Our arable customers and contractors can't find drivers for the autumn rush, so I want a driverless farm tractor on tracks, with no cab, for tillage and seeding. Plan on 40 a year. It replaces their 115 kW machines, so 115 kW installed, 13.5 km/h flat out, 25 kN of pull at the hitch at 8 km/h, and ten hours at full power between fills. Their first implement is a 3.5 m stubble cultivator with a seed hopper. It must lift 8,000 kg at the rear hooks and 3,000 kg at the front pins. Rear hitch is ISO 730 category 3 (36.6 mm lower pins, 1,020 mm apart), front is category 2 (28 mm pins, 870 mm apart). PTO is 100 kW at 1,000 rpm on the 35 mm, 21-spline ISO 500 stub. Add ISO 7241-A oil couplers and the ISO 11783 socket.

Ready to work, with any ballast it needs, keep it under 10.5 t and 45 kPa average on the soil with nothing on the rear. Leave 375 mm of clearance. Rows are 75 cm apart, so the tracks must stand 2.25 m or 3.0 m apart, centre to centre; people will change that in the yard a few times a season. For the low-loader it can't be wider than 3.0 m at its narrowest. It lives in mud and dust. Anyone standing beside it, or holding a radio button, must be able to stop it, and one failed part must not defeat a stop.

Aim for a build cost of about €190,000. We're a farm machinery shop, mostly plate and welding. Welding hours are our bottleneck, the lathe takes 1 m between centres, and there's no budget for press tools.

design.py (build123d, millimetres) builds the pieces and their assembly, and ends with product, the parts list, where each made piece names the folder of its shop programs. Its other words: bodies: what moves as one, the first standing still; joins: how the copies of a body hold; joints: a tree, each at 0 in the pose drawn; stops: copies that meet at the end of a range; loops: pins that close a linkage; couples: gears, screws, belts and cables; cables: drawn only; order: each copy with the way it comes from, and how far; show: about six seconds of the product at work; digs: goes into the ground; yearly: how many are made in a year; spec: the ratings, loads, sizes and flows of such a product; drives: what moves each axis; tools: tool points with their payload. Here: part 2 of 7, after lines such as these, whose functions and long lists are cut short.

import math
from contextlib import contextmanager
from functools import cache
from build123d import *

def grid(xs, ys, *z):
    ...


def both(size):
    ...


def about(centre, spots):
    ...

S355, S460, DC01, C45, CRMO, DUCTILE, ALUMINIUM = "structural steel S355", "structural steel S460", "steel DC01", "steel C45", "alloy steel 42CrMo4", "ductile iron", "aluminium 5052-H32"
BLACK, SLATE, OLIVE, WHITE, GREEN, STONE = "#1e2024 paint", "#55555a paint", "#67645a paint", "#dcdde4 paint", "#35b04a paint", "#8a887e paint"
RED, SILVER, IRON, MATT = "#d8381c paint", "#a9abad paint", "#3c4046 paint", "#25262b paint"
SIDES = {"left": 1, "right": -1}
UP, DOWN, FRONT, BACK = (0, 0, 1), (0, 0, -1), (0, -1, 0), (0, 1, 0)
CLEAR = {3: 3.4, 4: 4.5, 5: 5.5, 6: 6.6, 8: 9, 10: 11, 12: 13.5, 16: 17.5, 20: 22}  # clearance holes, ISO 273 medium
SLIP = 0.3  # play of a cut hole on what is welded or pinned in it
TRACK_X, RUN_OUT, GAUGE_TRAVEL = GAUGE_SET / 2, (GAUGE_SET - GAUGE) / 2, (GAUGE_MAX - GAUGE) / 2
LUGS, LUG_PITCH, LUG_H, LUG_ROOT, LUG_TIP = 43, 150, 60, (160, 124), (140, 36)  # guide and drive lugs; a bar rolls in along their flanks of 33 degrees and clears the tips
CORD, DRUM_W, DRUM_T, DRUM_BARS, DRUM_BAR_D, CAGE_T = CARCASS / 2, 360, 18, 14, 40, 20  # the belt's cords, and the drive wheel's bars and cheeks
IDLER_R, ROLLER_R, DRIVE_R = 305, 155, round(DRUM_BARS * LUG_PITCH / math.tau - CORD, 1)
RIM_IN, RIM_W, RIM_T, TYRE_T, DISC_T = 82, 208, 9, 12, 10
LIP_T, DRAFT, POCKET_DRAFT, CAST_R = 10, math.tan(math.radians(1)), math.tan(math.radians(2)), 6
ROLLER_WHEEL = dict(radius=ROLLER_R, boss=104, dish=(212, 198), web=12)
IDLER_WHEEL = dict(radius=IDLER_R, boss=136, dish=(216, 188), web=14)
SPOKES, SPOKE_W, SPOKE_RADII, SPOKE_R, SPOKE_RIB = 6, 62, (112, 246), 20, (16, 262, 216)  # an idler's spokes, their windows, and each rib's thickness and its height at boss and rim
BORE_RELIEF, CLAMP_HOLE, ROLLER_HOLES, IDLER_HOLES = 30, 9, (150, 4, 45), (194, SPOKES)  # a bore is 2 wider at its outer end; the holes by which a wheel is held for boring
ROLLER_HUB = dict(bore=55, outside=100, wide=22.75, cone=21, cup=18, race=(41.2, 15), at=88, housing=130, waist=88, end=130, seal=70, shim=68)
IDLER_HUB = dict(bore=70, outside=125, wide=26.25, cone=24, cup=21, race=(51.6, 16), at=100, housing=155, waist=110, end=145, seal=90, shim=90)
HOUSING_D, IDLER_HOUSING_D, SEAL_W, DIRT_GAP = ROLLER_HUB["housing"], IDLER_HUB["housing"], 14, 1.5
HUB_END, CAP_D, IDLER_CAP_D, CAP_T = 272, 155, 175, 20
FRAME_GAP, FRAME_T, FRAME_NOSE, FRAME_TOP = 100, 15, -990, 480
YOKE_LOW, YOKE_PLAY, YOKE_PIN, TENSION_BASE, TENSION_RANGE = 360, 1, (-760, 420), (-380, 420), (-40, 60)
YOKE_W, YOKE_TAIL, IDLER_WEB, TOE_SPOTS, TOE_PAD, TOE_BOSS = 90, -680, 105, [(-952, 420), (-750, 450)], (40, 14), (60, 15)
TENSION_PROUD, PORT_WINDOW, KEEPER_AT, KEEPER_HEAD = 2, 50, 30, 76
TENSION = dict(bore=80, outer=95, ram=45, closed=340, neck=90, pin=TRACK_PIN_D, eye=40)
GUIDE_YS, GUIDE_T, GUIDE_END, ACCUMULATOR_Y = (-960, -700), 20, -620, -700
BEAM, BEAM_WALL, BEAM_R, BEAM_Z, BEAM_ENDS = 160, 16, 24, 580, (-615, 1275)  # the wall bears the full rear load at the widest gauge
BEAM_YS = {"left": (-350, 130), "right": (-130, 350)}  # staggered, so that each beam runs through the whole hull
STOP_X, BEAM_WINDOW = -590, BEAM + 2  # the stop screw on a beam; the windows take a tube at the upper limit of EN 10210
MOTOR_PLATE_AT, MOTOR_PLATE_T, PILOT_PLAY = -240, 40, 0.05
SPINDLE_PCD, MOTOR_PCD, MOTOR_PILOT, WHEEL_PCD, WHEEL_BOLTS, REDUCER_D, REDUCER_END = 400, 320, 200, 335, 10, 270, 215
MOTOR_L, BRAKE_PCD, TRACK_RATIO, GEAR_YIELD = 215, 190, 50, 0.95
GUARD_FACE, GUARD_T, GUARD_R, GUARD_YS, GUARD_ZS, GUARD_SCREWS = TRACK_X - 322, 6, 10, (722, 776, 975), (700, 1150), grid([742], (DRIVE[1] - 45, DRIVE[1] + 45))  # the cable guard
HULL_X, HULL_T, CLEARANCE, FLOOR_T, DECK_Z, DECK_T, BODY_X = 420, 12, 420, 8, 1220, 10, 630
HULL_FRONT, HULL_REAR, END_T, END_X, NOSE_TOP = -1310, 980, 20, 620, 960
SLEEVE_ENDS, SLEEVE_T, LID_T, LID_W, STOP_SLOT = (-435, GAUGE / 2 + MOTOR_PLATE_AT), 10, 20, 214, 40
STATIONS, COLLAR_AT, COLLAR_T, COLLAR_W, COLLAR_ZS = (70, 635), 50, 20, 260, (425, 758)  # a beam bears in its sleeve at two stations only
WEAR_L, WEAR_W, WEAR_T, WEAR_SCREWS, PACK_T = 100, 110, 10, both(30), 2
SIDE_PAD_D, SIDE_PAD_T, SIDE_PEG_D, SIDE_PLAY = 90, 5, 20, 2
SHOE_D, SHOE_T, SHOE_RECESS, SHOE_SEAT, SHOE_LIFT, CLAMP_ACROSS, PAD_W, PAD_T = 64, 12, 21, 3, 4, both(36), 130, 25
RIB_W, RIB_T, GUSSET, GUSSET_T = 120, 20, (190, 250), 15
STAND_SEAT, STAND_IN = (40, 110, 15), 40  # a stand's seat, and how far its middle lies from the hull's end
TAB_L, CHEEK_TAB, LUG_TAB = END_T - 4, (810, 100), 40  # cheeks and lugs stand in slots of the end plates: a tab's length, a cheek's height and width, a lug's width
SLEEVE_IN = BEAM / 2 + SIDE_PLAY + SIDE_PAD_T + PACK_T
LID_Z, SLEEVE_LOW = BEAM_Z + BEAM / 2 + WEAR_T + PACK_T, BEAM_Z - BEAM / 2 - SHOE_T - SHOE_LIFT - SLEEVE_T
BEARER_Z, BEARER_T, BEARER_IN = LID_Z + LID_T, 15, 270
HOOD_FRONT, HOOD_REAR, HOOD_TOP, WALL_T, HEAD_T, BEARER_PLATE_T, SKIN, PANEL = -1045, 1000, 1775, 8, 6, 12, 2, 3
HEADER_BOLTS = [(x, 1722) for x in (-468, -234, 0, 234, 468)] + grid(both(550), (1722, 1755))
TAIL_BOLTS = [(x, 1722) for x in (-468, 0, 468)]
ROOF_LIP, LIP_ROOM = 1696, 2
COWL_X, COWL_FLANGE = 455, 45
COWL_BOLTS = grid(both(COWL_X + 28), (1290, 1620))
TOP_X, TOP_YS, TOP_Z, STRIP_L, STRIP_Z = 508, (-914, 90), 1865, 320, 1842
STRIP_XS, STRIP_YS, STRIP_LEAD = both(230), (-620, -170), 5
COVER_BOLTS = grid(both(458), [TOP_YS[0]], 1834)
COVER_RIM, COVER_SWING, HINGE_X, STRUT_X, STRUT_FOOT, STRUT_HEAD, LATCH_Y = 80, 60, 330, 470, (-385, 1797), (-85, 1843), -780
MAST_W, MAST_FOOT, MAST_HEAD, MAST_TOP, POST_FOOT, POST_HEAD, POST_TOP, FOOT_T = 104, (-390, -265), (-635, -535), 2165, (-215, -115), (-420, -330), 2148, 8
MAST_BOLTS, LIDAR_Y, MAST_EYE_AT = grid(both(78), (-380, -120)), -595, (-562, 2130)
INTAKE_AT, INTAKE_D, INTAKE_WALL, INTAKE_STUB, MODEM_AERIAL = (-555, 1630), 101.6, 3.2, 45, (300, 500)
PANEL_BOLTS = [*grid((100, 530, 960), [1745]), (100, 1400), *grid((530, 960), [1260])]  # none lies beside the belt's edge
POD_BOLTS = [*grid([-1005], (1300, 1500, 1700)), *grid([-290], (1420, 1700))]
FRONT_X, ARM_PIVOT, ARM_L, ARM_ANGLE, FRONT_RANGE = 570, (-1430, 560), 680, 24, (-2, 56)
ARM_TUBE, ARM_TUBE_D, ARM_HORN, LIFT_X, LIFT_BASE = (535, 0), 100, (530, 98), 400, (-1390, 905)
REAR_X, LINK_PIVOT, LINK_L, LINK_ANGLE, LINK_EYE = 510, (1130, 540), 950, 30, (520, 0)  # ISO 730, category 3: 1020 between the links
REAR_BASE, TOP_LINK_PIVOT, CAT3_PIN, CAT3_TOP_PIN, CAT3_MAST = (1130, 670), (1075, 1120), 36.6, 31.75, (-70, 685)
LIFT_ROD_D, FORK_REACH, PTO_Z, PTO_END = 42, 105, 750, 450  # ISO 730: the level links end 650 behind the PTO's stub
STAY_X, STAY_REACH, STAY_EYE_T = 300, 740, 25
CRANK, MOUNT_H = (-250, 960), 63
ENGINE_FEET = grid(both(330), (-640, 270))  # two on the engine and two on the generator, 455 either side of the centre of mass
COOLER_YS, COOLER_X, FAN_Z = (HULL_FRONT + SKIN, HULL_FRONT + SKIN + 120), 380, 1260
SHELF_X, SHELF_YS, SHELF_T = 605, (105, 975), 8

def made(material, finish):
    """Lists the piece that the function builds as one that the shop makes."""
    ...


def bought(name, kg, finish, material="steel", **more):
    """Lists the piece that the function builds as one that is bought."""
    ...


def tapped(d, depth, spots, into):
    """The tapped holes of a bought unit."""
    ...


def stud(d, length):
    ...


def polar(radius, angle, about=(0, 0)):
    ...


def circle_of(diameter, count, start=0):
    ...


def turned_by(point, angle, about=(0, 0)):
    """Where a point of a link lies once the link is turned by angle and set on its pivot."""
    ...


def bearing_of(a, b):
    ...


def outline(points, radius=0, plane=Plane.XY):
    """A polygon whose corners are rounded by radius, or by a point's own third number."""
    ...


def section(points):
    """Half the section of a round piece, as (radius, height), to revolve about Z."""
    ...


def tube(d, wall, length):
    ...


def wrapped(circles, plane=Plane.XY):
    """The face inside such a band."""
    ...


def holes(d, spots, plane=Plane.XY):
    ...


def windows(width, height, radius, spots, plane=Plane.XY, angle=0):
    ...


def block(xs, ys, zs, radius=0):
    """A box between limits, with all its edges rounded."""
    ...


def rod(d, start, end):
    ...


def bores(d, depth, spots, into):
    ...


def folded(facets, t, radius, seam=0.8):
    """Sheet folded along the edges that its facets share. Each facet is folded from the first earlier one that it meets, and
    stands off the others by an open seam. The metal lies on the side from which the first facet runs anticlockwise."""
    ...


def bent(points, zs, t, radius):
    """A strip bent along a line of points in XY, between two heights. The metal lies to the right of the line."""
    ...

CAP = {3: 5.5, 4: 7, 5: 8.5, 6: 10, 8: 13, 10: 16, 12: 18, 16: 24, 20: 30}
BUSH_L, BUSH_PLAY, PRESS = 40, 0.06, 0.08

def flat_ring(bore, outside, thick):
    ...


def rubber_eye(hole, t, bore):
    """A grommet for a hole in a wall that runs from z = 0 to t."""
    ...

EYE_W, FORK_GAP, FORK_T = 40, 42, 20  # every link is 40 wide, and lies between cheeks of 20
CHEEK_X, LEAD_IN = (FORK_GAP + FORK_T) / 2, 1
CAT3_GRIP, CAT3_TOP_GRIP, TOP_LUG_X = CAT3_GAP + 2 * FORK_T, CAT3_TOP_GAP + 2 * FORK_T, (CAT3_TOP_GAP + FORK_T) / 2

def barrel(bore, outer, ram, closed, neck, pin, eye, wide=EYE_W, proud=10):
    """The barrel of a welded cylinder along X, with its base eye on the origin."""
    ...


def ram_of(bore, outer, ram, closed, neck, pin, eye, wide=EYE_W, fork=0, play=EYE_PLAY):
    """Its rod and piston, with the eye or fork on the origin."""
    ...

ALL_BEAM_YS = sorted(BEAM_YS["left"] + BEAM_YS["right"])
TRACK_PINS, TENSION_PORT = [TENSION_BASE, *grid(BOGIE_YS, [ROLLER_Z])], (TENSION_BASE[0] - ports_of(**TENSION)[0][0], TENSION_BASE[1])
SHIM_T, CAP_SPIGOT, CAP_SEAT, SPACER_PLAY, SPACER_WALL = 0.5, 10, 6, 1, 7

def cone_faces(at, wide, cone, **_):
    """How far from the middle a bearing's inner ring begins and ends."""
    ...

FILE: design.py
def cassette(outside, seal, **_):
    """Its sleeve grips the hub's nose and turns with it; the lips run inside the cassette, and are left out"""
    r, bore = outside / 2, seal / 2
    with BuildPart() as part:
        revolve(section([(bore, 0), (r - 1, 0), (r, 1), (r, SEAL_W), (r - 3, SEAL_W), (r - 3, SEAL_W - 4), (r - 4, SEAL_W - 4), (r - 4, SEAL_W), (bore + 1, SEAL_W), (bore, SEAL_W - 1)]), Axis.Z)
    return part.part


@bought("cassette seal 70 x 100 x 14 with its own hardened running sleeve and dirt labyrinth, nbr", 0.16, "black rubber", "rubber")
def make_hub_seal():
    return cassette(**ROLLER_HUB)


@bought("cassette seal 90 x 125 x 14 with its own hardened running sleeve and dirt labyrinth, nbr", 0.24, "black rubber", "rubber")
def make_idler_seal():
    return cassette(**IDLER_HUB)


RIM_OUT = RIM_IN + RIM_W


def tyre_seat(radius, z):
    """The radius of a rim's outside under its tyre, which is largest at the lugs."""
    return radius - TYRE_T - (z - RIM_IN) * DRAFT


def hub_faces(hub):
    """The nose carries the seal's sleeve and bears on the inner ring; the shoulder runs close to the housing, and shields the seal."""
    return cone_faces(**hub)[1], hub["end"] + DIRT_GAP


def wheel_section(hub, radius, boss, dish, web):
    """Boss, dished web and rim. The lip in the rim's inner edge gives the belt's lugs a flat face over their whole height."""
    r, seal, (nose, back), (high, low) = hub["bore"] / 2, hub["seal"] / 2, hub_faces(hub), dish
    top, mouth, lip = boss / 2, tyre_seat(radius, RIM_OUT) - RIM_T, radius - LUG_H - 2
    root, wall = top + (HUB_END - high) * POCKET_DRAFT, tyre_seat(radius, RIM_IN) - RIM_T - 3
    return section([(r, nose + 1), (r + 1, nose), (seal - 1, nose), (seal, nose + 1), (seal, back), (top, back), (root, high - web, CAST_R), (wall - 3, low - web, CAST_R), (wall, RIM_IN + LIP_T, CAST_R),
                    (lip, RIM_IN + LIP_T, 3), (lip + LIP_T * POCKET_DRAFT, RIM_IN), (tyre_seat(radius, RIM_IN), RIM_IN), (tyre_seat(radius, RIM_OUT), RIM_OUT), (mouth, RIM_OUT, 3),
                    (mouth - (RIM_OUT - low) * POCKET_DRAFT, low, 2 * CAST_R), (root, high, 2 * CAST_R), (top, HUB_END), (r + 2, HUB_END), (r + 1, HUB_END - 1),
                    (r + 1, HUB_END - BORE_RELIEF), (r, HUB_END - BORE_RELIEF)])


@cache
def plain_roller():
    with BuildPart() as wheel:
        revolve(wheel_section(ROLLER_HUB, **ROLLER_WHEEL), Axis.Z)
    return wheel.part


@made(DUCTILE, BLACK)
def make_roller_wheel():
    with BuildPart() as wheel:
        add(plain_roller())
        extrude(holes(CLAMP_HOLE, circle_of(*ROLLER_HOLES)), RIM_OUT, mode=Mode.SUBTRACT)
    return wheel.part


@cache
def ribbed_idler():
    """An idler with a tapered rib on each spoke, before its windows."""
    (thick, at_boss, at_rim), low = SPOKE_RIB, IDLER_WHEEL["dish"][1] - IDLER_WHEEL["web"] / 2
    inner, outer = IDLER_WHEEL["boss"] / 2 - 10, tyre_seat(IDLER_R, RIM_OUT) - RIM_T / 2
    foot = IDLER_WHEEL["dish"][0] - IDLER_WHEEL["web"] / 2
    ends = [outline([(-thick / 2 - (top - z) * POCKET_DRAFT, z), (thick / 2 + (top - z) * POCKET_DRAFT, z), (thick / 2, top, 4), (-thick / 2, top, 4)], 0, Plane.YZ.offset(x)) for x, z, top in ((inner, foot, at_boss), (outer, low, at_rim))]
    with BuildPart() as rib:
        loft(ends, ruled=True)
    with BuildPart() as wheel:
        revolve(wheel_section(IDLER_HUB, **IDLER_WHEEL), Axis.Z)
        with PolarLocations(0, SPOKES, 90):
            add(rib.part)
    return wheel.part


def spoke_windows():
    """The windows between an idler's spokes, which shed mud."""
    with BuildSketch() as sketch:
        Circle(SPOKE_RADII[1])
        Circle(SPOKE_RADII[0], mode=Mode.SUBTRACT)
        with PolarLocations(IDLER_R / 2, SPOKES, 90):
            Rectangle(IDLER_R, SPOKE_W, mode=Mode.SUBTRACT)
        fillet(sketch.vertices(), SPOKE_R)
    return sketch.sketch


@cache
def spoked_idler():
    with BuildPart() as wheel:
        add(ribbed_idler())
        extrude(spoke_windows(), RIM_OUT, mode=Mode.SUBTRACT)
    return wheel.part


@made(DUCTILE, BLACK)
def make_idler_wheel():
    with BuildPart() as wheel:
        add(spoked_idler())
        extrude(holes(CLAMP_HOLE, circle_of(*IDLER_HOLES)), RIM_OUT, mode=Mode.SUBTRACT)
    return wheel.part


def cap_of(hub, across):
    """Its spigot centres it in the wheel's bore."""
    r = (hub["bore"] - SLIP) / 2 + 1
    with BuildPart() as cap:
        revolve(section([(CLEAR[16] / 2, -CAP_SPIGOT), (r - 1, -CAP_SPIGOT), (r, 1 - CAP_SPIGOT), (r, 0), (across / 2 - 1, 0), (across / 2, 1), (across / 2, CAP_T - 6), (across / 2 - 6, CAP_T), (20, CAP_T), (20, CAP_SEAT), (CLEAR[16] / 2, CAP_SEAT)]), Axis.Z)
    return cap.part


@made(C45, "zinc steel")
def make_roller_cap():
    return cap_of(ROLLER_HUB, CAP_D)


@made(C45, "zinc steel")
def make_idler_cap():
    return cap_of(IDLER_HUB, IDLER_CAP_D)


def tyre_section(radius):
    """The tyre is vulcanised onto the blasted and primed rim."""
    return section([(tyre_seat(radius, RIM_IN), RIM_IN), (radius - 4, RIM_IN), (radius, RIM_IN + 4), (radius, RIM_OUT - 4), (radius - 4, RIM_OUT), (tyre_seat(radius, RIM_OUT), RIM_OUT)])


@made("rubber NR", "#3a3b3d rubber")
def make_roller_tyre():
    with BuildPart() as tyre:
        revolve(tyre_section(ROLLER_R), Axis.Z)
    return tyre.part


@made("rubber NR", "#3a3b3d rubber")
def make_idler_tyre():
    with BuildPart() as tyre:
        revolve(tyre_section(IDLER_R), Axis.Z)
    return tyre.part


BAR_SPOTS, CAGE_HALF, CAGE_BORE = circle_of(2 * DRIVE_R - DRUM_BAR_D - 2, DRUM_BARS), RIM_IN + CAGE_T, 2 * DRIVE_R - 130
BOLT_PAD_D, BOLT_PAD, SPOT_FACE = 396, (-CAGE_HALF - 3, 3 - RIM_IN), (42, 2)  # the machined faces under the hub's flange and the bolts' heads
CAGE_HOLES = circle_of(450, DRUM_BARS // 2, 180 / DRUM_BARS)  # the wheel is held by these for machining, and water drains through them


def drum_section(s, bore):
    """One of the two rims on which the belt lies, either side of its lugs, with the cheek that carries it."""
    long = DRUM_W / 2 - RIM_IN
    edge = DRIVE_R - long * DRAFT
    points = [(bore / 2, RIM_IN), (DRIVE_R, RIM_IN), (edge, DRUM_W / 2, 3), (edge - DRUM_T + 3, DRUM_W / 2, 3), (edge - DRUM_T + 3 - (long - CAGE_T) * POCKET_DRAFT, CAGE_HALF, 2 * CAST_R), (bore / 2 + CAGE_T * POCKET_DRAFT * (s > 0), CAGE_HALF)]
    return section([(r, s * z, *rest) for r, z, *rest in points])


@cache
def drive_cage():
    """A cage cast in one: two rims, and between their cheeks the round bars that push the belt's lugs."""
    bore, pad, top = (REDUCER_D + SLIP) / 2, BOLT_PAD_D / 2, BOLT_PAD[1] + SPOT_FACE[1]
    with BuildPart() as wheel:
        revolve(drum_section(-1, WHEEL_PCD), Axis.Z)
        revolve(section([(bore, BOLT_PAD[0]), (pad, BOLT_PAD[0]), (pad + 3, -CAGE_HALF), (pad + 5, -RIM_IN), (pad, top), (bore, top)]), Axis.Z)
        add(bores(DRUM_BAR_D, 2 * RIM_IN, [(*p, -RIM_IN) for p in BAR_SPOTS], UP))
        revolve(drum_section(1, CAGE_BORE), Axis.Z)
    return wheel.part


@made(DUCTILE, GREEN)
def make_drive_wheel():
    """Its inner cheek is bolted to the planetary hub."""
    bolts = circle_of(WHEEL_PCD, WHEEL_BOLTS)
    with BuildPart() as wheel:
        add(drive_cage())
        extrude(holes(CLEAR[20], bolts), -DRUM_W / 2, mode=Mode.SUBTRACT)
        extrude(holes(SPOT_FACE[0], bolts, Plane.XY.offset(BOLT_PAD[1])), SPOT_FACE[1], mode=Mode.SUBTRACT)
        extrude(holes(CLAMP_HOLE, CAGE_HOLES), -DRUM_W / 2, mode=Mode.SUBTRACT)
    return wheel.part


# The planetary hub, the motor and the brake are drawn along Z, outward from the middle of the belt
REDUCER = "planetary hub reducer 50:1, two stages, 18 kN m, taper roller bearings and face seal"
SPINDLE_AT, FLANGE_AT = MOTOR_PLATE_AT + MOTOR_PLATE_T, BOLT_PAD[0]
SPINDLE_HOLES = [(*p, SPINDLE_AT) for p in circle_of(SPINDLE_PCD, 8, 22.5)]
FLANGE_HOLES = [(*p, FLANGE_AT) for p in circle_of(WHEEL_PCD, WHEEL_BOLTS)]
MOTOR_BACK = MOTOR_PLATE_AT - MOTOR_L
BRAKE_HOLES = [(*p, MOTOR_BACK) for p in circle_of(BRAKE_PCD, 4, 45)]
MOTOR_FLANGE, BRAKES, BRAKE_L, SHAFT_D, SHAFT_END = 16, 2, 55, 38, SPINDLE_AT + 50


@bought(REDUCER, 58, IRON, threads=tapped(16, 25, SPINDLE_HOLES, UP))
def make_reducer_spindle():
    r = SPINDLE_PCD / 2 + 20
    with BuildPart() as spindle:
        revolve(section([(32, SPINDLE_AT - 10), (MOTOR_PILOT / 2 - 2, SPINDLE_AT - 10), (MOTOR_PILOT / 2, SPINDLE_AT - 8), (MOTOR_PILOT / 2, SPINDLE_AT), (r, SPINDLE_AT), (r, SPINDLE_AT + 25), (140, SPINDLE_AT + 25),
                         (140, FLANGE_AT - 46), (95, FLANGE_AT - 46), (95, 60), (22.05, 60), (22.05, SHAFT_END + 20), (32, SHAFT_END + 20)]), Axis.Z)
        add(bores(16, 25, SPINDLE_HOLES, UP), mode=Mode.SUBTRACT)
    return spindle.part


@bought(REDUCER, 92, STONE, threads=tapped(20, 28, FLANGE_HOLES, DOWN))
def make_reducer_hub():
    r, flange = REDUCER_D / 2, WHEEL_PCD / 2 + 22
    with BuildPart() as hub:
        revolve(section([(95.05, FLANGE_AT - 45.9), (140, FLANGE_AT - 45.9), (140, FLANGE_AT - 28), (flange, FLANGE_AT - 28), (flange, FLANGE_AT), (r, FLANGE_AT), (r, REDUCER_END - 8), (r - 8, REDUCER_END),
                         (r - 22, REDUCER_END), (r - 25, REDUCER_END - 4), (16, REDUCER_END - 4), (16, REDUCER_END + 2), (0, REDUCER_END + 2),
                         (0, REDUCER_END - 25), (110, REDUCER_END - 25), (110, 150), (31, 150), (31, 70), (110, 70), (110, 61), (95.05, 61)]), Axis.Z)
        add(bores(20, 28, FLANGE_HOLES, DOWN), mode=Mode.SUBTRACT)
    return hub.part


@bought(REDUCER, 5, "ground steel")
def make_reducer_sun():
    with BuildPart() as sun:
        revolve(section([(SHAFT_D / 2, SPINDLE_AT - 5), (30, SPINDLE_AT - 5), (30, SHAFT_END + 19.9), (22, SHAFT_END + 19.9), (22, 60.1), (30, 60.1), (30, 150), (0, 150), (0, SHAFT_END + 2), (SHAFT_D / 2, SHAFT_END + 2)]), Axis.Z)
    return sun.part


TRACK_MOTOR = "liquid-cooled permanent-magnet motor 700 V 55 kW, 130 N m rated, 280 N m peak, 5400 rpm, with resolver"
MOTOR_PLUG = (0, 185, MOTOR_PLATE_AT - 110)


@bought(TRACK_MOTOR, 46, SILVER, "aluminium", threads=tapped(8, 16, BRAKE_HOLES, UP))
def make_track_stator():
    face, r, shaft = MOTOR_PLATE_AT, MOTOR_PCD / 2 + 15, SHAFT_D / 2 + 0.05
    with BuildPart() as stator:
        revolve(section([(shaft, face + 8), (MOTOR_PILOT / 2 - 2, face + 8), (MOTOR_PILOT / 2, face + 6), (MOTOR_PILOT / 2, face), (r, face), (r, face - MOTOR_FLANGE), (140, face - MOTOR_FLANGE), (140, MOTOR_BACK + 10), (130, MOTOR_BACK),
                         (shaft, MOTOR_BACK), (shaft, MOTOR_BACK + 30), (86, MOTOR_BACK + 30), (86, face - 30), (shaft, face - 30)]), Axis.Z)
        add(block(both(60), (110, MOTOR_PLUG[1]), (MOTOR_PLUG[2] - 55, MOTOR_PLUG[2] + 55), 8))
        add(bores(CLEAR[12], MOTOR_FLANGE, [(*p, face) for p in circle_of(MOTOR_PCD, 4, 45)], DOWN) + bores(8, 16, BRAKE_HOLES, UP), mode=Mode.SUBTRACT)
    return stator.part


@bought(TRACK_MOTOR, 22, "ground steel")
def make_track_rotor():
    r, low, high = SHAFT_D / 2, MOTOR_BACK + 30.1, MOTOR_PLATE_AT - 30.1
    with BuildPart() as rotor:
        revolve(section([(0, MOTOR_BACK - BRAKES * BRAKE_L), (r, MOTOR_BACK - BRAKES * BRAKE_L), (r, low), (28, low), (28, low + 12), (85, low + 12), (85, high - 12), (28, high - 12), (28, high), (r, high), (r, SHAFT_END), (0, SHAFT_END)]), Axis.Z)
    return rotor.part


BRAKE = "spring-applied disc brake 12 V 30 W, 150 N m, for a through shaft, with shaft seal and hand release"


@bought(BRAKE, 11, BLACK)
def make_brake_body():
    """Two stand one behind the other on each motor, and either can stop its track."""
    shaft = SHAFT_D / 2 + 0.05
    with BuildPart() as body:
        revolve(section([(82, MOTOR_BACK), (108, MOTOR_BACK), (108, MOTOR_BACK - BRAKE_L + 4), (104, MOTOR_BACK - BRAKE_L), (shaft, MOTOR_BACK - BRAKE_L), (shaft, MOTOR_BACK - 26), (45, MOTOR_BACK - 26), (45, MOTOR_BACK - 12.3), (82, MOTOR_BACK - 12.3)]), Axis.Z)
        add(bores(CLEAR[8], BRAKE_L, BRAKE_HOLES, DOWN), mode=Mode.SUBTRACT)
    return body.part


@bought(BRAKE, 1.5, "blackened steel")
def make_brake_disc():
    with BuildPart() as disc:
        revolve(section([(SHAFT_D / 2, MOTOR_BACK - 0.3), (80, MOTOR_BACK - 0.3), (80, MOTOR_BACK - 12), (32, MOTOR_BACK - 12), (32, MOTOR_BACK - 22), (SHAFT_D / 2, MOTOR_BACK - 22)]), Axis.Z)
    return disc.part


TENSIONER = "single-acting hydraulic cylinder 80/45 x 100, spherical eyes for 40 mm pins, flush port, 250 bar"


PORT_FACE, PORT_THREAD, TENSION_VALVE = TENSION["outer"] / 2 + TENSION_PROUD, (14, 8), (60, 70, 20, 68)  # the block's width and height, and its two faces from the port


@bought(TENSIONER, 8, IRON, threads=[{"male": False, "d": PORT_THREAD[0], "pitch": 1.5, "from": [TENSION_BASE[0] - TENSION_PORT[0], 0, PORT_FACE], "to": [TENSION_BASE[0] - TENSION_PORT[0], 0, PORT_FACE - PORT_THREAD[1]]}])
def make_tension_barrel():
    with BuildPart() as part:
        add(barrel(**TENSION, wide=FRAME_GAP - 1, proud=TENSION_PROUD))
        add(bores(PORT_THREAD[0], PORT_FACE, [(TENSION_BASE[0] - TENSION_PORT[0], 0, PORT_FACE)], DOWN), mode=Mode.SUBTRACT)  # the port opens into the bore
    return part.part


@bought("cylinder valve block with check valve and relief valve 200 bar, on a banjo bolt M14 x 1.5", 1.4, "zinc steel", threads=stud(*PORT_THREAD))
def make_tension_valve():
    """The accumulator fills the cylinder at 100 bar through the check valve, and takes oil back only through the relief valve.
    Full braking raises 175 bar, so the idler stands; a stone in the belt makes it recoil."""
    (d, deep), (wide, high, near, far) = PORT_THREAD, TENSION_VALVE
    with BuildPart() as valve:
        add([rod(d, (0, 0, -deep), (0, 0, 0)), rod(24, (0, 0, 0), (0, 0, near)), block(both(wide / 2), both(high / 2), (near, far), 2)])
        with BuildSketch(Plane.XY.offset(far)):
            RegularPolygon(11, 6, major_radius=False)
        extrude(amount=10)
        with BuildSketch(Plane.XZ.offset(-high / 2)), Locations(*grid(both(15), [(near + far) / 2])):
            RegularPolygon(11, 6, major_radius=False)
        extrude(amount=-28)
    return valve.part


@bought(TENSIONER, 5, "chrome")
def make_tension_rod():
    with BuildPart() as part:
        add(ram_of(**TENSION, wide=YOKE_W - 2 * FORK_T - 2, play=0))
    return part.part


@bought("diaphragm accumulator 0.75 l, 210 bar, on a foot with check valve, bleed screw and pressure sensor", 3.7, SILVER, threads=stud(20, GUIDE_T))
def make_accumulator():
    with BuildPart() as vessel:
        revolve(section([(0, -GUIDE_T), (10, -GUIDE_T), (10, 0), (22, 0), (22, 30), (60, 30, 36), (60, 165, 45), (12, 165), (12, 180), (0, 180)]), Axis.Z)
    return vessel.part


# The lines to a track motor, by their diameter, their y in the hull side's way, and their place in the clamp on the cable guard
TRACK_LINES = {"coolant out": (22, 812, (GUARD_FACE - 63, 952)), "power": (28, 768, (GUARD_FACE - 28, 920)), "coolant in": (22, 736, (GUARD_FACE - 28, 880)),
               "resolver": (8, 714, (GUARD_FACE - 46, 850)), "brake": (8, 702, (GUARD_FACE - 83, 850))}
LINE_CLAMP, LINE_CLAMP_BOLTS = (902, 895), grid(both(58), both(28))


def cable_guard(s):
    """Stands between the lines to the motor and the belt's edge, and travels with the track."""
    (toe, web, tail), face = GUARD_YS, TRACK_X + MOTOR_PLATE_AT
    with BuildPart() as guard:
        add(bent([(GUARD_FACE, tail), (GUARD_FACE, web), (face, web), (face, toe)], GUARD_ZS, GUARD_T, GUARD_R))
        add(bores(CLEAR[12], GUARD_T, [(face, *p) for p in GUARD_SCREWS], (-1, 0, 0)), mode=Mode.SUBTRACT)
        add(bores(6, GUARD_T, [(GUARD_FACE, *p) for p in about(LINE_CLAMP, LINE_CLAMP_BOLTS)], (-1, 0, 0)), mode=Mode.SUBTRACT)
    return handed(guard.part, s)


@made(S355, BLACK)
def make_left_cable_guard():
    return cable_guard(1)


@made(S355, BLACK)
def make_right_cable_guard():
    return cable_guard(-1)


@bought("split clamp block for five hoses and cables, on its base plate", 0.5, "black plastic", "PA6")
def make_line_clamp():
    with BuildPart() as clamp:
        add(footed(both(68), both(15), 90, LINE_CLAMP_BOLTS, 6, 3))
        for d, _, (x, y) in TRACK_LINES.values():
            add(bores(d, 30, [(y - LINE_CLAMP[0], -15, GUARD_FACE - GUARD_T - x)], BACK), mode=Mode.SUBTRACT)
    return clamp.part


# ---------------------------------------------------------------- Hull

INSIDE_X, RIB_HALF = HULL_X - HULL_T, SLEEVE_IN + SLEEVE_T + COLLAR_T
HULL_WAYS = [(760, 1130), (-700, 1130)]  # cable ways through the hull sides
HULL_WAY, NOSE_WAY, TAIL_WAY, LINER_T = (150, 90, 30), (130, 80, 25), (70, 50, 16), 3  # width, height and corner of each way


def liner(way, t):
    """Rubber edging round a cable way in a plate of thickness t."""
    ring = lambda by: windows(way[0] + 2 * by, way[1] + 2 * by, way[2] + by, [(0, 0)])
    with BuildPart() as part:
        extrude(ring(LINER_T), t / 2 + LINER_T, both=True)
        extrude(ring(LINER_T) - ring(0), t / 2, both=True, mode=Mode.SUBTRACT)
        extrude(ring(-LINER_T), t, both=True, mode=Mode.SUBTRACT)
    return part.part


@bought("edge grommet strip for 12 mm plate, 430 long", 0.06, "black rubber", "rubber")
def make_side_grommet():
    return liner(HULL_WAY, HULL_T)


@bought("edge grommet strip for 20 mm plate, 380 long", 0.07, "black rubber", "rubber")
def make_nose_grommet():
    return liner(NOSE_WAY, END_T)


@bought("edge grommet strip for 20 mm plate, 210 long", 0.04, "black rubber", "rubber")
def make_tail_grommet():
    return liner(TAIL_WAY, END_T)


@made(S355, BLACK)
def make_hull_side():
    wide, low, under = SLEEVE_IN + SLEEVE_T + SLIP / 2, SLEEVE_LOW, LID_Z - SLIP / 2
    with BuildPart() as plate:
        with BuildSketch():
            add(outline([(HULL_FRONT, CLEARANCE), (HULL_REAR, CLEARANCE), (HULL_REAR, DECK_Z), (HULL_FRONT, DECK_Z)]))
            for front, rear in (ALL_BEAM_YS[:2], ALL_BEAM_YS[2:]):
                add(outline([(front - wide, low, BEAM_R + SLEEVE_T), (rear + wide, low, BEAM_R + SLEEVE_T), (rear + wide, under), (rear + (LID_W + SLIP) / 2, under), (rear + (LID_W + SLIP) / 2, BEARER_Z + SLIP / 2),
                             (front - (LID_W + SLIP) / 2, BEARER_Z + SLIP / 2), (front - (LID_W + SLIP) / 2, under), (front - wide, under)]), mode=Mode.SUBTRACT)
            add(windows(*HULL_WAY, HULL_WAYS), mode=Mode.SUBTRACT)
        extrude(amount=HULL_T / 2, both=True)
    return plate.part


@made(S355, BLACK)
def make_hull_floor():
    with BuildPart() as plate:
        add(block(both(INSIDE_X), (HULL_FRONT, HULL_REAR), (0, FLOOR_T)))
        extrude(windows(300, 220, 40, [(0, -750)]), FLOOR_T, mode=Mode.SUBTRACT)  # reaches the sump's drain plug
        extrude(holes(30, grid(both(300), (-1200, 880))), FLOOR_T, mode=Mode.SUBTRACT)
        ribs = [(s * STATIONS[0], y) for hand, s in SIDES.items() for y in BEAM_YS[hand]]  # the sleeves' ribs stand through it, and the clamp screws between them
        extrude(windows(2 * COLLAR_AT + COLLAR_T + SLIP, 2 * RIB_HALF + SLIP, SLIP, ribs), FLOOR_T, mode=Mode.SUBTRACT)
    return plate.part


# At each station a beam is clamped up against a bronze strip by two screws of 40 kN, and lies between two pads. Elsewhere it runs 9 or more clear of its sleeve.
# Shims are added or left out to suit the beams as measured. The four stations of a track hold it by about 90 kN of friction.
STATION_GAP, SLEEVE_TOP, SLEEVE_FLOOR = 2 * COLLAR_AT - COLLAR_T - SLIP, LID_Z - BEAM_Z, SLEEVE_LOW + SLEEVE_T - BEAM_Z


def sleeve_half(s):
    """Half of a channel along Z that is open toward +Y and too deep to fold in one. At the narrowest gauge the motor plate meets its mouth."""
    with BuildPart() as half:
        add(bent([(0, SLEEVE_FLOOR), (SLEEVE_IN, SLEEVE_FLOOR), (SLEEVE_IN, SLEEVE_TOP)], SLEEVE_ENDS, SLEEVE_T, BEAM_R))
        add(bores(CLEAR[20], SLEEVE_T, [(CLAMP_ACROSS[1], SLEEVE_FLOOR, along) for along in STATIONS], FRONT), mode=Mode.SUBTRACT)
        add(bores(SIDE_PEG_D, SLEEVE_T, [(SLEEVE_IN, 0, along) for along in STATIONS], (1, 0, 0)), mode=Mode.SUBTRACT)
    return handed(half.part, s)


@made(S355, BLACK)
def make_sleeve():
    return sleeve_half(1)


@made(S355, BLACK)
def make_sleeve_mate():
    return sleeve_half(-1)


def round_channel():
    """The corners of a cut-out that fits round a sleeve's channel, from the lid down and up again."""
    wide, low, top = SLEEVE_IN + SLEEVE_T + SLIP / 2, SLEEVE_LOW - BEAM_Z - SLIP / 2, SLEEVE_TOP - SLIP / 2
    return [(-wide, top), (-wide, low, BEAM_R + SLEEVE_T), (wide, low, BEAM_R + SLEEVE_T), (wide, top)]


@made(S355, BLACK)
def make_mouth_collar():
    """A closed ring round channel and lid, on each side of the outer station."""
    (low, high), half, lid = [z - BEAM_Z for z in COLLAR_ZS], COLLAR_W / 2, (LID_W + SLIP) / 2
    under, over = SLEEVE_TOP - SLIP / 2, SLEEVE_TOP + LID_T + SLIP / 2
    with BuildPart() as collar:
        with BuildSketch():
            add(outline([(-half, low), (half, low), (half, high), (-half, high)], 40))
            add(outline([*round_channel(), (lid, under), (lid, over), (-lid, over), (-lid, under)]), mode=Mode.SUBTRACT)
        extrude(amount=COLLAR_T / 2, both=True)
    return collar.part


@made(S355, BLACK)
def make_collar_web():
    """It stands on the lid between two collars, over the wear strip, and hands the beam's load to them."""
    with BuildPart() as web:
        Box(STATION_GAP, COLLAR_ZS[1] - BEARER_Z, COLLAR_T)
    return web.part


@made(S355, BLACK)
def make_sleeve_rib():
    """A stirrup under the lid, on each side of the inner station, where the beam's tail bears down."""
    top, low = SLEEVE_TOP - SLIP / 2, CLEARANCE - BEAM_Z
    with BuildPart() as rib:
        extrude(outline([*round_channel(), (RIB_HALF, top), (RIB_HALF, low, 8), (-RIB_HALF, low, 8), (-RIB_HALF, top)]), COLLAR_T / 2, both=True)
    return rib.part

@made("phosphor bronze", "bronze")
def make_wear_strip():
    """Along Z, with its greased face toward -Y."""
    with BuildPart() as strip:
        Box(WEAR_W, WEAR_T, WEAR_L)
        add([rod(8, (x, -WEAR_T, 0), (x, WEAR_T, 0)) for x in WEAR_SCREWS], mode=Mode.SUBTRACT)
    return strip.part


@made(DC01, "zinc steel")
def make_strip_shim():
    with BuildPart() as shim:
        extrude(windows(WEAR_L, WEAR_W, 3, [(0, 0)]), PACK_T)
        extrude(holes(CLEAR[8], grid([0], WEAR_SCREWS)), PACK_T, mode=Mode.SUBTRACT)
    return shim.part


@made("PA6", "#e4e2d8 plastic")
def make_side_pad():
    """Its peg is pressed into the sleeve's wall, through its shim."""
    r, peg, tip = SIDE_PAD_D / 2, (SIDE_PEG_D + PRESS) / 2, 1 - PACK_T - SLEEVE_T
    with BuildPart() as pad:
        revolve(section([(0, tip), (peg - 1, tip), (peg, tip + 1), (peg, 0), (r, 0), (r, SIDE_PAD_T - 3), (r - 6, SIDE_PAD_T), (0, SIDE_PAD_T)]), Axis.Z)
    return pad.part


@made(DC01, "zinc steel")
def make_pad_shim():
    return flat_ring(SIDE_PEG_D + SLIP, SIDE_PAD_D, PACK_T)


@made(C45, "zinc steel")
def make_clamp_shoe():
    """It rides on a clamp screw's tip, and spreads its force over the beam's underside."""
    r, seat = SHOE_D / 2, SHOE_RECESS / 2
    with BuildPart() as shoe:
        revolve(section([(0, SHOE_SEAT), (seat, SHOE_SEAT), (seat, 0), (r - 1, 0), (r, 1), (r, SHOE_T - 3), (r - 3, SHOE_T), (0, SHOE_T)]), Axis.Z)
    return shoe.part


@made(S355, BLACK)
def make_clamp_pad():
    """The nut plate of a station, welded in between its collars or ribs."""
    with BuildPart() as plate:
        with BuildSketch():
            add(windows(STATION_GAP, PAD_W, 5, [(0, 0)]))
            add(holes(20, grid([0], CLAMP_ACROSS)), mode=Mode.SUBTRACT)
        extrude(amount=-PAD_T)
    return plate.part


@made(S355, BLACK)
def make_hull_rib():
    """Stiffens an end plate across the hull, where a link pulls on it."""
    with BuildPart() as plate:
        Box(2 * INSIDE_X, RIB_W, RIB_T)
    return plate.part


@made(S355, BLACK)
def make_hull_gusset():
    """Carries a rib on outside the hull, behind the cheeks of a lower link."""
    wide, long = GUSSET
    with BuildPart() as plate:
        extrude(outline([(0, 0), (wide, 0), (wide, 25, 8), (25, long, 8), (0, long)]), GUSSET_T / 2, both=True)
    return plate.part


@made(S355, BLACK)
def make_stand_seat():
    """Takes the stub of a stand, which carries the hull while the gauge is changed."""
    return flat_ring(*STAND_SEAT)


@made(S355, BLACK)
def make_sleeve_lid():
    """The stop screw's head meets the end of the slot at the widest gauge."""
    (tail, mouth), stop, slot = SLEEVE_ENDS, STOP_X + GAUGE_TRAVEL + CAP[20] / 2 + 0.1, STOP_SLOT / 2
    with BuildPart() as plate:
        with BuildSketch():
            add(outline([(tail, -LID_W / 2), (mouth, -LID_W / 2), (mouth, LID_W / 2), (tail, LID_W / 2), (tail, slot), (stop, slot, 15), (stop, -slot, 15), (tail, -slot)], 6))
            add(holes(CLEAR[8], grid(STATIONS, WEAR_SCREWS)), mode=Mode.SUBTRACT)
        extrude(amount=LID_T)
    return plate.part


def tab_slots(xs, z, wide, apart=CHEEK_X):
    """Slots for the tabs of the pairs of cheeks or lugs that stand about each x."""
    with BuildSketch() as sketch:
        with Locations(*[(x + k, z) for x in xs for k in both(apart)]):
            Rectangle(FORK_T + SLIP, wide + SLIP)
    return sketch.sketch


def tab(y, way, z, wide):
    """The corners of a tab on an edge that runs down at y."""
    return [(y, z + wide / 2), (y + way * TAB_L, z + wide / 2), (y + way * TAB_L, z - wide / 2), (y, z - wide / 2)]


NOSE_WAYS, TAIL_WAYS = grid(both(300), [820]), [(300, 1140)]


@made(S355, BLACK)
def make_nose_plate():
    with BuildPart() as plate:
        with BuildSketch():
            half = [(END_X, CLEARANCE, 20), (END_X, DECK_Z, 20), (INSIDE_X - 12, DECK_Z, 5), (INSIDE_X - 12, NOSE_TOP, 30)]
            add(outline(half + [(-x, z, r) for x, z, r in half[::-1]]))
            add([windows(*NOSE_WAY, NOSE_WAYS), tab_slots(both(FRONT_X), *CHEEK_TAB), tab_slots(both(LIFT_X), LIFT_BASE[1], LUG_TAB)], mode=Mode.SUBTRACT)
        extrude(amount=END_T)
    return plate.part


PTO_BOLTS, PTO_PILOT = [(x, z + PTO_Z) for x, z in grid(both(105), both(105))], 130
VALVE_AT, FILTER_AT, SOCKET_AT, RETURN_AT, SUPPLY_AT = (300, 950), (-300, 1150), (-300, 820), (0, 1116), (0, 1520)  # the last two are the coolant manifolds
VALVE_WAY, FILTER_WAY = (196, 146, 12), (130, 48, 12)
VALVE_HOLES, FILTER_HOLES, SOCKET_HOLES, MANIFOLD_HOLES = grid(both(128), both(60)), grid(both(84), both(20)), grid(both(48), [0]), grid(both(170), [0])
GUARD_BOLTS = grid(both(70), [PTO_Z + 185])


@made(S355, BLACK)
def make_tail_plate():
    with BuildPart() as plate:
        with BuildSketch():
            add(outline([(-END_X, CLEARANCE), (END_X, CLEARANCE), (END_X, DECK_Z), (-END_X, DECK_Z)], 20))
            add([windows(*TAIL_WAY, TAIL_WAYS), windows(*VALVE_WAY, [VALVE_AT]), windows(*FILTER_WAY, [FILTER_AT])], mode=Mode.SUBTRACT)
            add([tab_slots(both(REAR_X), *CHEEK_TAB), tab_slots(both(STAY_X), LINK_PIVOT[1], LUG_TAB), tab_slots([0], TOP_LINK_PIVOT[1], LUG_TAB, TOP_LUG_X)], mode=Mode.SUBTRACT)
            add([holes(PTO_PILOT + SLIP, [(0, PTO_Z)]), holes(CLEAR[16], PTO_BOLTS), holes(40, [SOCKET_AT])], mode=Mode.SUBTRACT)
            add(holes(10, about(VALVE_AT, VALVE_HOLES) + about(FILTER_AT, FILTER_HOLES) + GUARD_BOLTS), mode=Mode.SUBTRACT)
            add(holes(8, about(SOCKET_AT, SOCKET_HOLES) + about(RETURN_AT, MANIFOLD_HOLES)), mode=Mode.SUBTRACT)
        extrude(amount=END_T)
    return plate.part


COOLER_BOLTS, RESERVOIR_BOLTS, EARTH_BOLTS = grid(both(350), [COOLER_YS[1] + 28]), grid(both(300), (190, 410)), grid(both(340), [-650])


@made(S355, BLACK)
def make_bearer():
    """Carries cooler, engine and oil reservoir."""
    with BuildPart() as plate:
        add(block((BEARER_IN, INSIDE_X), (HULL_FRONT + 10, 470), both(BEARER_T / 2)))
        spots = [(x, y + CRANK[0]) for x, y in ENGINE_FEET] + COOLER_BOLTS + RESERVOIR_BOLTS + EARTH_BOLTS
        extrude(holes(12, [p for p in spots if p[0] > 0]), BEARER_T, both=True, mode=Mode.SUBTRACT)
    return plate.part


DECK_UNIT_X, DECK_FRONT_UNIT, DECK_REAR_UNIT = 505, -720, -190
DECK_BOLTS = {y: grid([DECK_UNIT_X - 45, DECK_UNIT_X + 45], (y - 225, y + 225)) for y in (DECK_FRONT_UNIT, DECK_REAR_UNIT)}
SHELF_BOLTS = grid([SHELF_X - 40], (130, 575, 950))


@made(S355, BLACK)
def make_deck():
    with BuildPart() as plate:
        add(block((INSIDE_X - 14, BODY_X), (HOOD_FRONT, HOOD_REAR), both(DECK_T / 2)))
        extrude(holes(8, sum(DECK_BOLTS.values(), SHELF_BOLTS)), DECK_T, both=True, mode=Mode.SUBTRACT)
        tips = {(abs(x), y) for x, y in sum(SHELF_UNIT_BOLTS.values(), about(BOX_AT, MODULE_SPOTS)) if abs(x) > INSIDE_X}
        extrude(holes(12, sorted(tips)), DECK_T, both=True, mode=Mode.SUBTRACT)  # clear the tips of the shelf's screws
    return plate.part


# ---------------------------------------------------------------- Hood

DECK_TOP = DECK_Z + DECK_T
WALL_X = BODY_X - BEARER_PLATE_T


@made(S355, BLACK)
def make_hood_frame():
    """Stands on the deck, and carries a pod and a hood panel. Its ends stand back where the roof's lips come down over them"""
    ends = [[(y, DECK_TOP), (y, ROOF_LIP - 30), (y + back, ROOF_LIP - 10), (y + back, HOOD_TOP, 8)] for y, back in ((HOOD_FRONT, LIP_ROOM), (HOOD_REAR, -LIP_ROOM))]
    with BuildPart() as frame:
        with BuildSketch():
            add(outline(ends[1] + ends[0][::-1]))
            for front, rear in ((-965, -330), (-250, 60), (140, 920)):
                add(windows(rear - front, 425, 40, [((front + rear) / 2, (DECK_TOP + HOOD_TOP) / 2)]), mode=Mode.SUBTRACT)
            add([holes(12, POD_BOLTS), holes(8, PANEL_BOLTS)], mode=Mode.SUBTRACT)
        extrude(amount=BEARER_PLATE_T / 2, both=True)
    return frame.part


@made(S355, BLACK)
def make_header():
    with BuildPart() as plate:
        with BuildSketch():
            half = [(COWL_X - 15, 1670, 30), (COWL_X - 15, DECK_TOP), (WALL_X, DECK_TOP), (WALL_X, HOOD_TOP - 4)]
            add(outline(half + [(-x, *rest) for x, *rest in half[::-1]]))
            add(holes(8, HEADER_BOLTS + COWL_BOLTS), mode=Mode.SUBTRACT)
            with BuildSketch(mode=Mode.SUBTRACT), Locations(INTAKE_AT):  # the engine's barred air inlet
                Circle(INTAKE_D / 2 - INTAKE_WALL)
                with GridLocations(0, 36, 1, 2):
                    Rectangle(INTAKE_D, WALL_T, mode=Mode.SUBTRACT)
        extrude(amount=WALL_T)
    return plate.part


@made(S355, BLACK)
def make_intake_stub():
    """Takes the hose through which the air cleaner draws cool air from outside the hood"""
    with BuildPart() as stub:
        revolve(tube(INTAKE_D, INTAKE_WALL, INTAKE_STUB), Axis.Z)
    return stub.part


EXHAUST_D, EXHAUST_OUT, EXHAUST_GAP = 76, (272, 1593), 25  # the tail pipe leaves sideways behind the left pod, with room for the engine to rock
ISOLATOR_AT, FUSE_AT, FUSE_WAY, FUSE_BOLTS, LOUVRE = (-470, 1520), (-520, 1635), (96, 50, 8), grid(both(75), both(30)), (200, 10, 4)
REAR_STOPS, SOUNDER_AT = grid(both(575), [1500]), (470, 1520)


@made(S355, BLACK)
def make_hood_end():
    """Lets out the cooling air"""
    with BuildPart() as plate:
        with BuildSketch():
            add(outline([(-WALL_X, DECK_TOP), (WALL_X, DECK_TOP), (WALL_X, HOOD_TOP - 4), (-WALL_X, HOOD_TOP - 4)]))
            add([windows(*LOUVRE, grid(range(-330, 361, 230), [*range(1416, 1480, 24), *range(1576, 1680, 24)])), windows(*FUSE_WAY, [FUSE_AT])], mode=Mode.SUBTRACT)
            add([holes(8, TAIL_BOLTS + about(SUPPLY_AT, MANIFOLD_HOLES)), holes(22.3, [ISOLATOR_AT, SOUNDER_AT, *REAR_STOPS]), holes(5, about(FUSE_AT, FUSE_BOLTS))], mode=Mode.SUBTRACT)
        extrude(amount=WALL_T)
    return plate.part


PANEL_FRONT, LOUVRE_YS = 70, (300, 530, 760)


def side_panel(louvre_ys):
    with BuildSketch() as sketch:
        add(outline([(PANEL_FRONT, DECK_TOP + 5), (HOOD_REAR, DECK_TOP + 5), (HOOD_REAR, HOOD_TOP), (PANEL_FRONT, HOOD_TOP)], 10))
        add(windows(*LOUVRE, grid(louvre_ys, range(1460, 1700, 24))), mode=Mode.SUBTRACT)
        add(holes(CLEAR[8], PANEL_BOLTS), mode=Mode.SUBTRACT)
    return sketch.sketch


@made(DC01, BLACK)
def make_hood_panel():
    with BuildPart() as panel:
        extrude(side_panel(LOUVRE_YS), SKIN / 2, both=True)
    return panel.part


@made(DC01, BLACK)
def make_exhaust_panel():
    """The left panel slides on from behind, with a notch round the tail pipe"""
    y, z = EXHAUST_OUT
    with BuildPart() as panel:
        with BuildSketch():
            add(side_panel(LOUVRE_YS[1:]))
            add(wrapped([(at, z, EXHAUST_D / 2 + EXHAUST_GAP) for at in (PANEL_FRONT - 10, y + 3)]), mode=Mode.SUBTRACT)
        extrude(amount=SKIN / 2, both=True)
    return panel.part


@made(DC01, BLACK)
def make_hood_roof():
    """Drawn in (y, z), with a lip over the header and one over the hood's end."""
    with BuildPart() as roof:
        add(bent([(HOOD_REAR, ROOF_LIP), (HOOD_REAR, HOOD_TOP), (HOOD_FRONT, HOOD_TOP), (HOOD_FRONT, ROOF_LIP)], both(BODY_X - 2), PANEL, PANEL))
        add(bores(CLEAR[8], PANEL, [(HOOD_FRONT, z, x) for x, z in HEADER_BOLTS], (-1, 0, 0)) + bores(CLEAR[8], PANEL, [(HOOD_REAR, z, x) for x, z in TAIL_BOLTS], (1, 0, 0)), mode=Mode.SUBTRACT)
        add(block((TOP_YS[0] + COVER_RIM, TOP_YS[1] - COVER_RIM), (HOOD_TOP - 50, HOOD_TOP + 50), both(TOP_X - COVER_RIM), 30), mode=Mode.SUBTRACT)
        add(bores(12.5, PANEL, [(MODEM_AERIAL[1], HOOD_TOP, MODEM_AERIAL[0])], BACK), mode=Mode.SUBTRACT)
    return roof.part


def pan(xs, ys, z, rim, t):
    """A folded pan whose floor lies at z and whose four walls reach to rim."""
    corners = [(xs[0], ys[0]), (xs[1], ys[0]), (xs[1], ys[1]), (xs[0], ys[1])][::1 if rim < z else -1]
    walls = [[(*b, z), (*a, z), (*a, rim), (*b, rim)] for a, b in zip(corners, [*corners[1:], corners[0]])]
    return folded([[(*p, z) for p in corners], *walls], t, t)


STRIPS = [((x, TOP_YS[0] - PANEL, STRIP_Z), FRONT) for x in STRIP_XS] + [((s * (TOP_X + PANEL), y, STRIP_Z), (s, 0, 0)) for s in (1, -1) for y in STRIP_YS]
MAST_WAY, MAST_WAY_D = (0, -300), 40


@made(DC01, BLACK)
def make_top_cover():
    """Swings up over the engine's fillers, the air cleaner and the urea tank's neck."""
    with BuildPart() as cover:
        add(pan(both(TOP_X), TOP_YS, TOP_Z - PANEL, HOOD_TOP + PANEL, PANEL))
        extrude(holes(CLEAR[8], MAST_BOLTS, Plane.XY.offset(TOP_Z)) + holes(MAST_WAY_D, [MAST_WAY], Plane.XY.offset(TOP_Z)) + holes(22.3, [(0, LATCH_Y)], Plane.XY.offset(TOP_Z)), -PANEL, mode=Mode.SUBTRACT)
        add([rod(12, Vector(p) + (0, 0, STRIP_LEAD), Vector(p) + (0, 0, STRIP_LEAD) - Vector(out) * PANEL) for p, out in STRIPS] + bores(CLEAR[8], PANEL, COVER_BOLTS, FRONT), mode=Mode.SUBTRACT)
    return cover.part


# The top cover's hinges, gas springs and latch
ROOF_TOP, HINGE_D, HINGE_OFF, STRUT_LUG_T = HOOD_TOP + PANEL, 18, 10, 10
COVER_PIVOT = (TOP_YS[1] + PANEL + HINGE_OFF, ROOF_TOP + HINGE_OFF)
HINGE, STRUT, LATCH = "weld-on barrel hinge 18 x 120 with welding flats", "gas spring with eyes 8/18, stroke 200, length 485, 500 N", "quarter-turn latch with detent and long shaft, 22.3 panel hole"
SHOULDER_L, TONGUE_Z, TONGUE_T = 12, HOOD_TOP - TOP_Z - 0.5, 5


def hinge_half(s):
    """Along Z from the middle of the hinge, with a flat toward -Y to weld it by."""
    with BuildPart() as half:
        revolve(section([(0, s * 0.25), (HINGE_D / 2, s * 0.25), (HINGE_D / 2, s * 60, 6), (0, s * 60)]), Axis.Z)
        add(block(both(4), (-HINGE_OFF, -7), (s * 6, s * 50)))
    return half.part


@bought(HINGE, 0.15, BLACK)
def make_hinge_pin():
    with BuildPart() as half:
        add([hinge_half(-1), rod(11, (0, 0, -1), (0, 0, 43))])
    return half.part


@bought(HINGE, 0.08, BLACK)
def make_hinge_socket():
    with BuildPart() as half:
        add(hinge_half(1))
        add(rod(11.2, (0, 0, 0), (0, 0, 45)), mode=Mode.SUBTRACT)
    return half.part


@made(S355, BLACK)
def make_cover_stop():
    """Drawn about the hinge; the open cover's rear wall lies on its slope."""
    low, high = (turned_by((-HINGE_OFF, up), -COVER_SWING) for up in (30, 68))
    with BuildPart() as plate:
        extrude(outline([(low[0], -HINGE_OFF), (high[0], -HINGE_OFF), high, low]), STRUT_LUG_T / 2, both=True)
    return plate.part


@made(S355, BLACK)
def make_strut_lug():
    with BuildPart() as plate:
        extrude(lug_outline(STRUT_FOOT[1] - ROOF_TOP, 12, 25), STRUT_LUG_T / 2, both=True)
        Cylinder(6 / 2, STRUT_LUG_T, mode=Mode.SUBTRACT)
    return plate.part


STRUT_L = 485  # length extended, between the eyes' middles
STRUT_STROKE = 200  # stroke
STRUT_ROD = 8  # rod diameter
STRUT_TUBE = 18  # tube diameter
STRUT_BODY = 242  # tube length
STRUT_PIN = 8.1  # hole in the eye
STRUT_EYE = 16  # eye's outer diameter
STRUT_T = 10  # eye's thickness
STRUT_END = 20  # eye's middle to its shoulder


def strut_helper(x, way):
    with BuildPart() as eye:  # a flat eye at x, its neck pointing along way
        Cylinder(STRUT_EYE / 2, STRUT_T)
        with Locations((way * (STRUT_END - 3) / 2, 0, 0)):
            Box(STRUT_END - 3, 0.8 * STRUT_EYE, STRUT_T)
        with Locations(Location((way * (STRUT_END - 1.5), 0, 0), (0, 90, 0))):
            Cylinder(0.45 * STRUT_EYE, 3)  # the round shoulder
        Cylinder(STRUT_PIN / 2, STRUT_T, mode=Mode.SUBTRACT)
    return eye.part.moved(Location((x, 0, 0)))


@bought(STRUT, 0.158, BLACK, "mild steel S235")
def make_strut_tube():
    with BuildPart() as tube:
        with Locations(Location((STRUT_END, 0, 0), (0, 90, 0))):
            Cylinder(STRUT_TUBE / 2, STRUT_BODY, align=(Align.CENTER, Align.CENTER, Align.MIN))
        fillet(tube.faces().sort_by(Axis.X)[0].edges(), 0.2 * STRUT_TUBE)
        fillet(tube.faces().sort_by(Axis.X)[-1].edges(), 0.1 * STRUT_TUBE)
        with Locations(Location((STRUT_END + STRUT_BODY - 0.6 * STRUT_TUBE, 0, 0), (0, 90, 0))):
            Torus(STRUT_TUBE / 2 + 0.6, 1.2, mode=Mode.SUBTRACT)  # the groove rolled in to hold the rod's guide
        with Locations(Location((STRUT_END + STRUT_BODY, 0, 0), (0, 90, 0))):
            Cylinder(STRUT_ROD / 2 + 0.1, STRUT_BODY - 6, align=(Align.CENTER, Align.CENTER, Align.MAX), mode=Mode.SUBTRACT)
        add(strut_helper(0, 1))
    return tube.part


@bought(STRUT, 0.115, "chrome", "steel C35")
def make_strut_rod():
    with BuildPart() as rod:
        with Locations(Location((STRUT_L - STRUT_END, 0, 0), (0, 90, 0))):
            Cylinder(STRUT_ROD / 2, STRUT_L - 2 * STRUT_END - 8 - STRUT_STROKE, align=(Align.CENTER, Align.CENTER, Align.MAX))  # its inner end stops short of the tube's end when pushed in
        add(strut_helper(STRUT_L, -1))
    return rod.part


@bought("shoulder screw ISO 7379, 8 x 12, M6", 0.012, "blackened steel", threads=stud(6, 11))
def make_shoulder_screw():
    with BuildPart() as screw:
        revolve(section([(0, -11), (3, -11), (3, 0), (3.98, 0), (3.98, SHOULDER_L), (6.5, SHOULDER_L), (6.5, SHOULDER_L + 5.5), (0, SHOULDER_L + 5.5)]), Axis.Z)
    return screw.part


@bought(LATCH, 0.06, BLACK, "zinc alloy", threads=stud(22, 16))
def make_latch_body():
    with BuildPart() as body:
        revolve(section([(5.05, -16), (11, -16), (11, 0), (14, 0), (13, 3), (8.1, 3), (8.1, -3), (5.05, -3)]), Axis.Z)
    return body.part


@bought(LATCH, 0.06, "zinc steel", threads=tapped(6, 10, [(0, 0, TONGUE_Z - TONGUE_T)], UP))
def make_latch_shaft():
    """It takes a square key, and has a square for its tongue."""
    with BuildPart() as shaft:
        revolve(section([(0, TONGUE_Z), (6.5, TONGUE_Z), (6.5, -16.1), (5, -16.1), (5, -2.9), (8, -2.9), (8, 3), (0, 3)]), Axis.Z)
        add(block(both(4), both(4), (TONGUE_Z - TONGUE_T, TONGUE_Z)))
        add([block(both(4), both(4), (-2, 3)), *bores(6, 10, [(0, 0, TONGUE_Z - TONGUE_T)], UP)], mode=Mode.SUBTRACT)
    return shaft.part


@bought("latch tongue 66 for an 8 mm square", 0.06, "zinc steel")
def make_latch_tongue():
    """Shut, it reaches under the edge of the roof."""
    with BuildPart() as tongue:
        extrude(wrapped([(0, 0, 11), (0, TOP_YS[0] + COVER_RIM - LATCH_Y - 12, 9)], Plane.XY.offset(TONGUE_Z)), -TONGUE_T)
        add(block(both(4.05), both(4.05), (TONGUE_Z - TONGUE_T, TONGUE_Z)), mode=Mode.SUBTRACT)
    return tongue.part


@bought("membrane grommet for a 40 mm hole in an 11 mm wall", 0.015, "black rubber", "rubber")
def make_mast_grommet():
    return rubber_eye(MAST_WAY_D, PANEL + FOOT_T, 32)


@bought("LED strip lamp 12 V 4 W, green, 320 long, self-adhesive", 0.12, "#3fe06a plastic", "PC")
def make_light_strip():
    with BuildPart() as strip:
        extrude(windows(STRIP_L, 26, 5, [(0, 0)]), 5)
        extrude(holes(12, grid(range(-143, 144, 22), [0]), Plane.XY.offset(5)), 2)
    return strip.part


def leaning_channel(foot, head, top, width):
    """A tapered channel, open to the rear, between two heights."""
    low, half = TOP_Z + FOOT_T, width / 2
    web = [(-half, foot[0], low + 4), (half, foot[0], low + 4), (half, head[0], top), (-half, head[0], top)]
    cheeks = [[(s * half, foot[0], low + 4), (s * half, foot[0] + 12, low), (s * half, foot[1], low), (s * half, head[1], top), (s * half, head[0], top)] for s in (1, -1)]
    return folded([web, *cheeks], PANEL, PANEL)


MAST_LEAN = bearing_of((MAST_FOOT[0], TOP_Z + FOOT_T + 4), (MAST_HEAD[0], MAST_TOP))
MAST_SCREW, MAST_FACE = Vector(0, *polar(-220, MAST_LEAN, (MAST_HEAD[0], MAST_TOP))), Vector(0, *polar(1, MAST_LEAN + 90))


@made(DC01, BLACK)
def make_mast():
    with BuildPart() as mast:
        add(leaning_channel(MAST_FOOT, MAST_HEAD, MAST_TOP, MAST_W))
        extrude(holes(26, [MAST_EYE_AT], Plane.YZ), MAST_W, both=True, mode=Mode.SUBTRACT)
        add(bores(CLEAR[8], PANEL, [MAST_SCREW], MAST_FACE), mode=Mode.SUBTRACT)
    return mast.part


@made(DC01, BLACK)
def make_camera_post():
    with BuildPart() as post:
        add(leaning_channel(POST_FOOT, POST_HEAD, POST_TOP, MAST_W))
        for corners in ([(-352, 2118), (-322, 2112), (-283, 2030)], [(-232, 1965), (-262, 2028), (-165, 1912)]):
            extrude(outline(corners, 3, Plane.YZ), MAST_W, both=True, mode=Mode.SUBTRACT)
    return post.part


@made(S355, BLACK)
def make_mast_foot():
    with BuildPart() as plate:
        with BuildSketch():
            add(outline([(-98, -410), (98, -410), (98, -95), (-98, -95)], 15))
            add([holes(CLEAR[8], MAST_BOLTS), holes(MAST_WAY_D, [MAST_WAY])], mode=Mode.SUBTRACT)
        extrude(amount=FOOT_T)
    return plate.part


LIDAR_BOLTS, CAMERA_BOLTS = grid(both(36), [22]), grid(both(30), [0])


@made(S355, BLACK)
def make_mast_head():
    """Carries the lidar above and a camera below its nose."""
    with BuildPart() as plate:
        with BuildSketch():
            add(outline([(-62, -110), (62, -110), (62, 70), (-62, 70)], 15))
            add([holes(CLEAR[6], LIDAR_BOLTS), holes(5, [(x, -80) for x, _ in CAMERA_BOLTS]), holes(20, [(0, 20)])], mode=Mode.SUBTRACT)
        extrude(amount=HEAD_T)
    return plate.part


@made(S355, BLACK)
def make_post_head():
    with BuildPart() as plate:
        with BuildSketch():
            add(outline([(-60, -50), (60, -50), (60, 115), (-60, 115)], 12))
            add(holes(5, [(x, 88) for x, _ in CAMERA_BOLTS]), mode=Mode.SUBTRACT)
        extrude(amount=HEAD_T)
    return plate.part


@bought("lidar, 16 lines, 30 m, Ethernet with power over the same cable, 8 W", 0.8, "#27323d paint", "aluminium", threads=tapped(6, 10, [(*p, 0) for p in LIDAR_BOLTS], UP))
def make_lidar():
    with BuildPart() as lidar:
        revolve(section([(0, 0), (52, 0), (52, 20), (49, 22), (49, 58), (52, 60), (52, 76, 4), (0, 76)]), Axis.Z)
        add(bores(6, 10, [(*p, 0) for p in LIDAR_BOLTS], UP), mode=Mode.SUBTRACT)
    return lidar.part


@bought("outdoor camera, Ethernet with power over the same cable, 3 W", 0.2, BLACK, "aluminium")
def make_camera():
    """Hangs from its flange at z = 0, and looks along -Y."""
    with BuildPart() as camera:
        add([block(both(38), both(16), (-4, 0)), block(both(21), both(20), (-42, -1), 4), rod(26, (0, 0, -22), (0, -30, -22))])
        extrude(holes(CLEAR[5], CAMERA_BOLTS), -4, mode=Mode.SUBTRACT)
    return camera.part
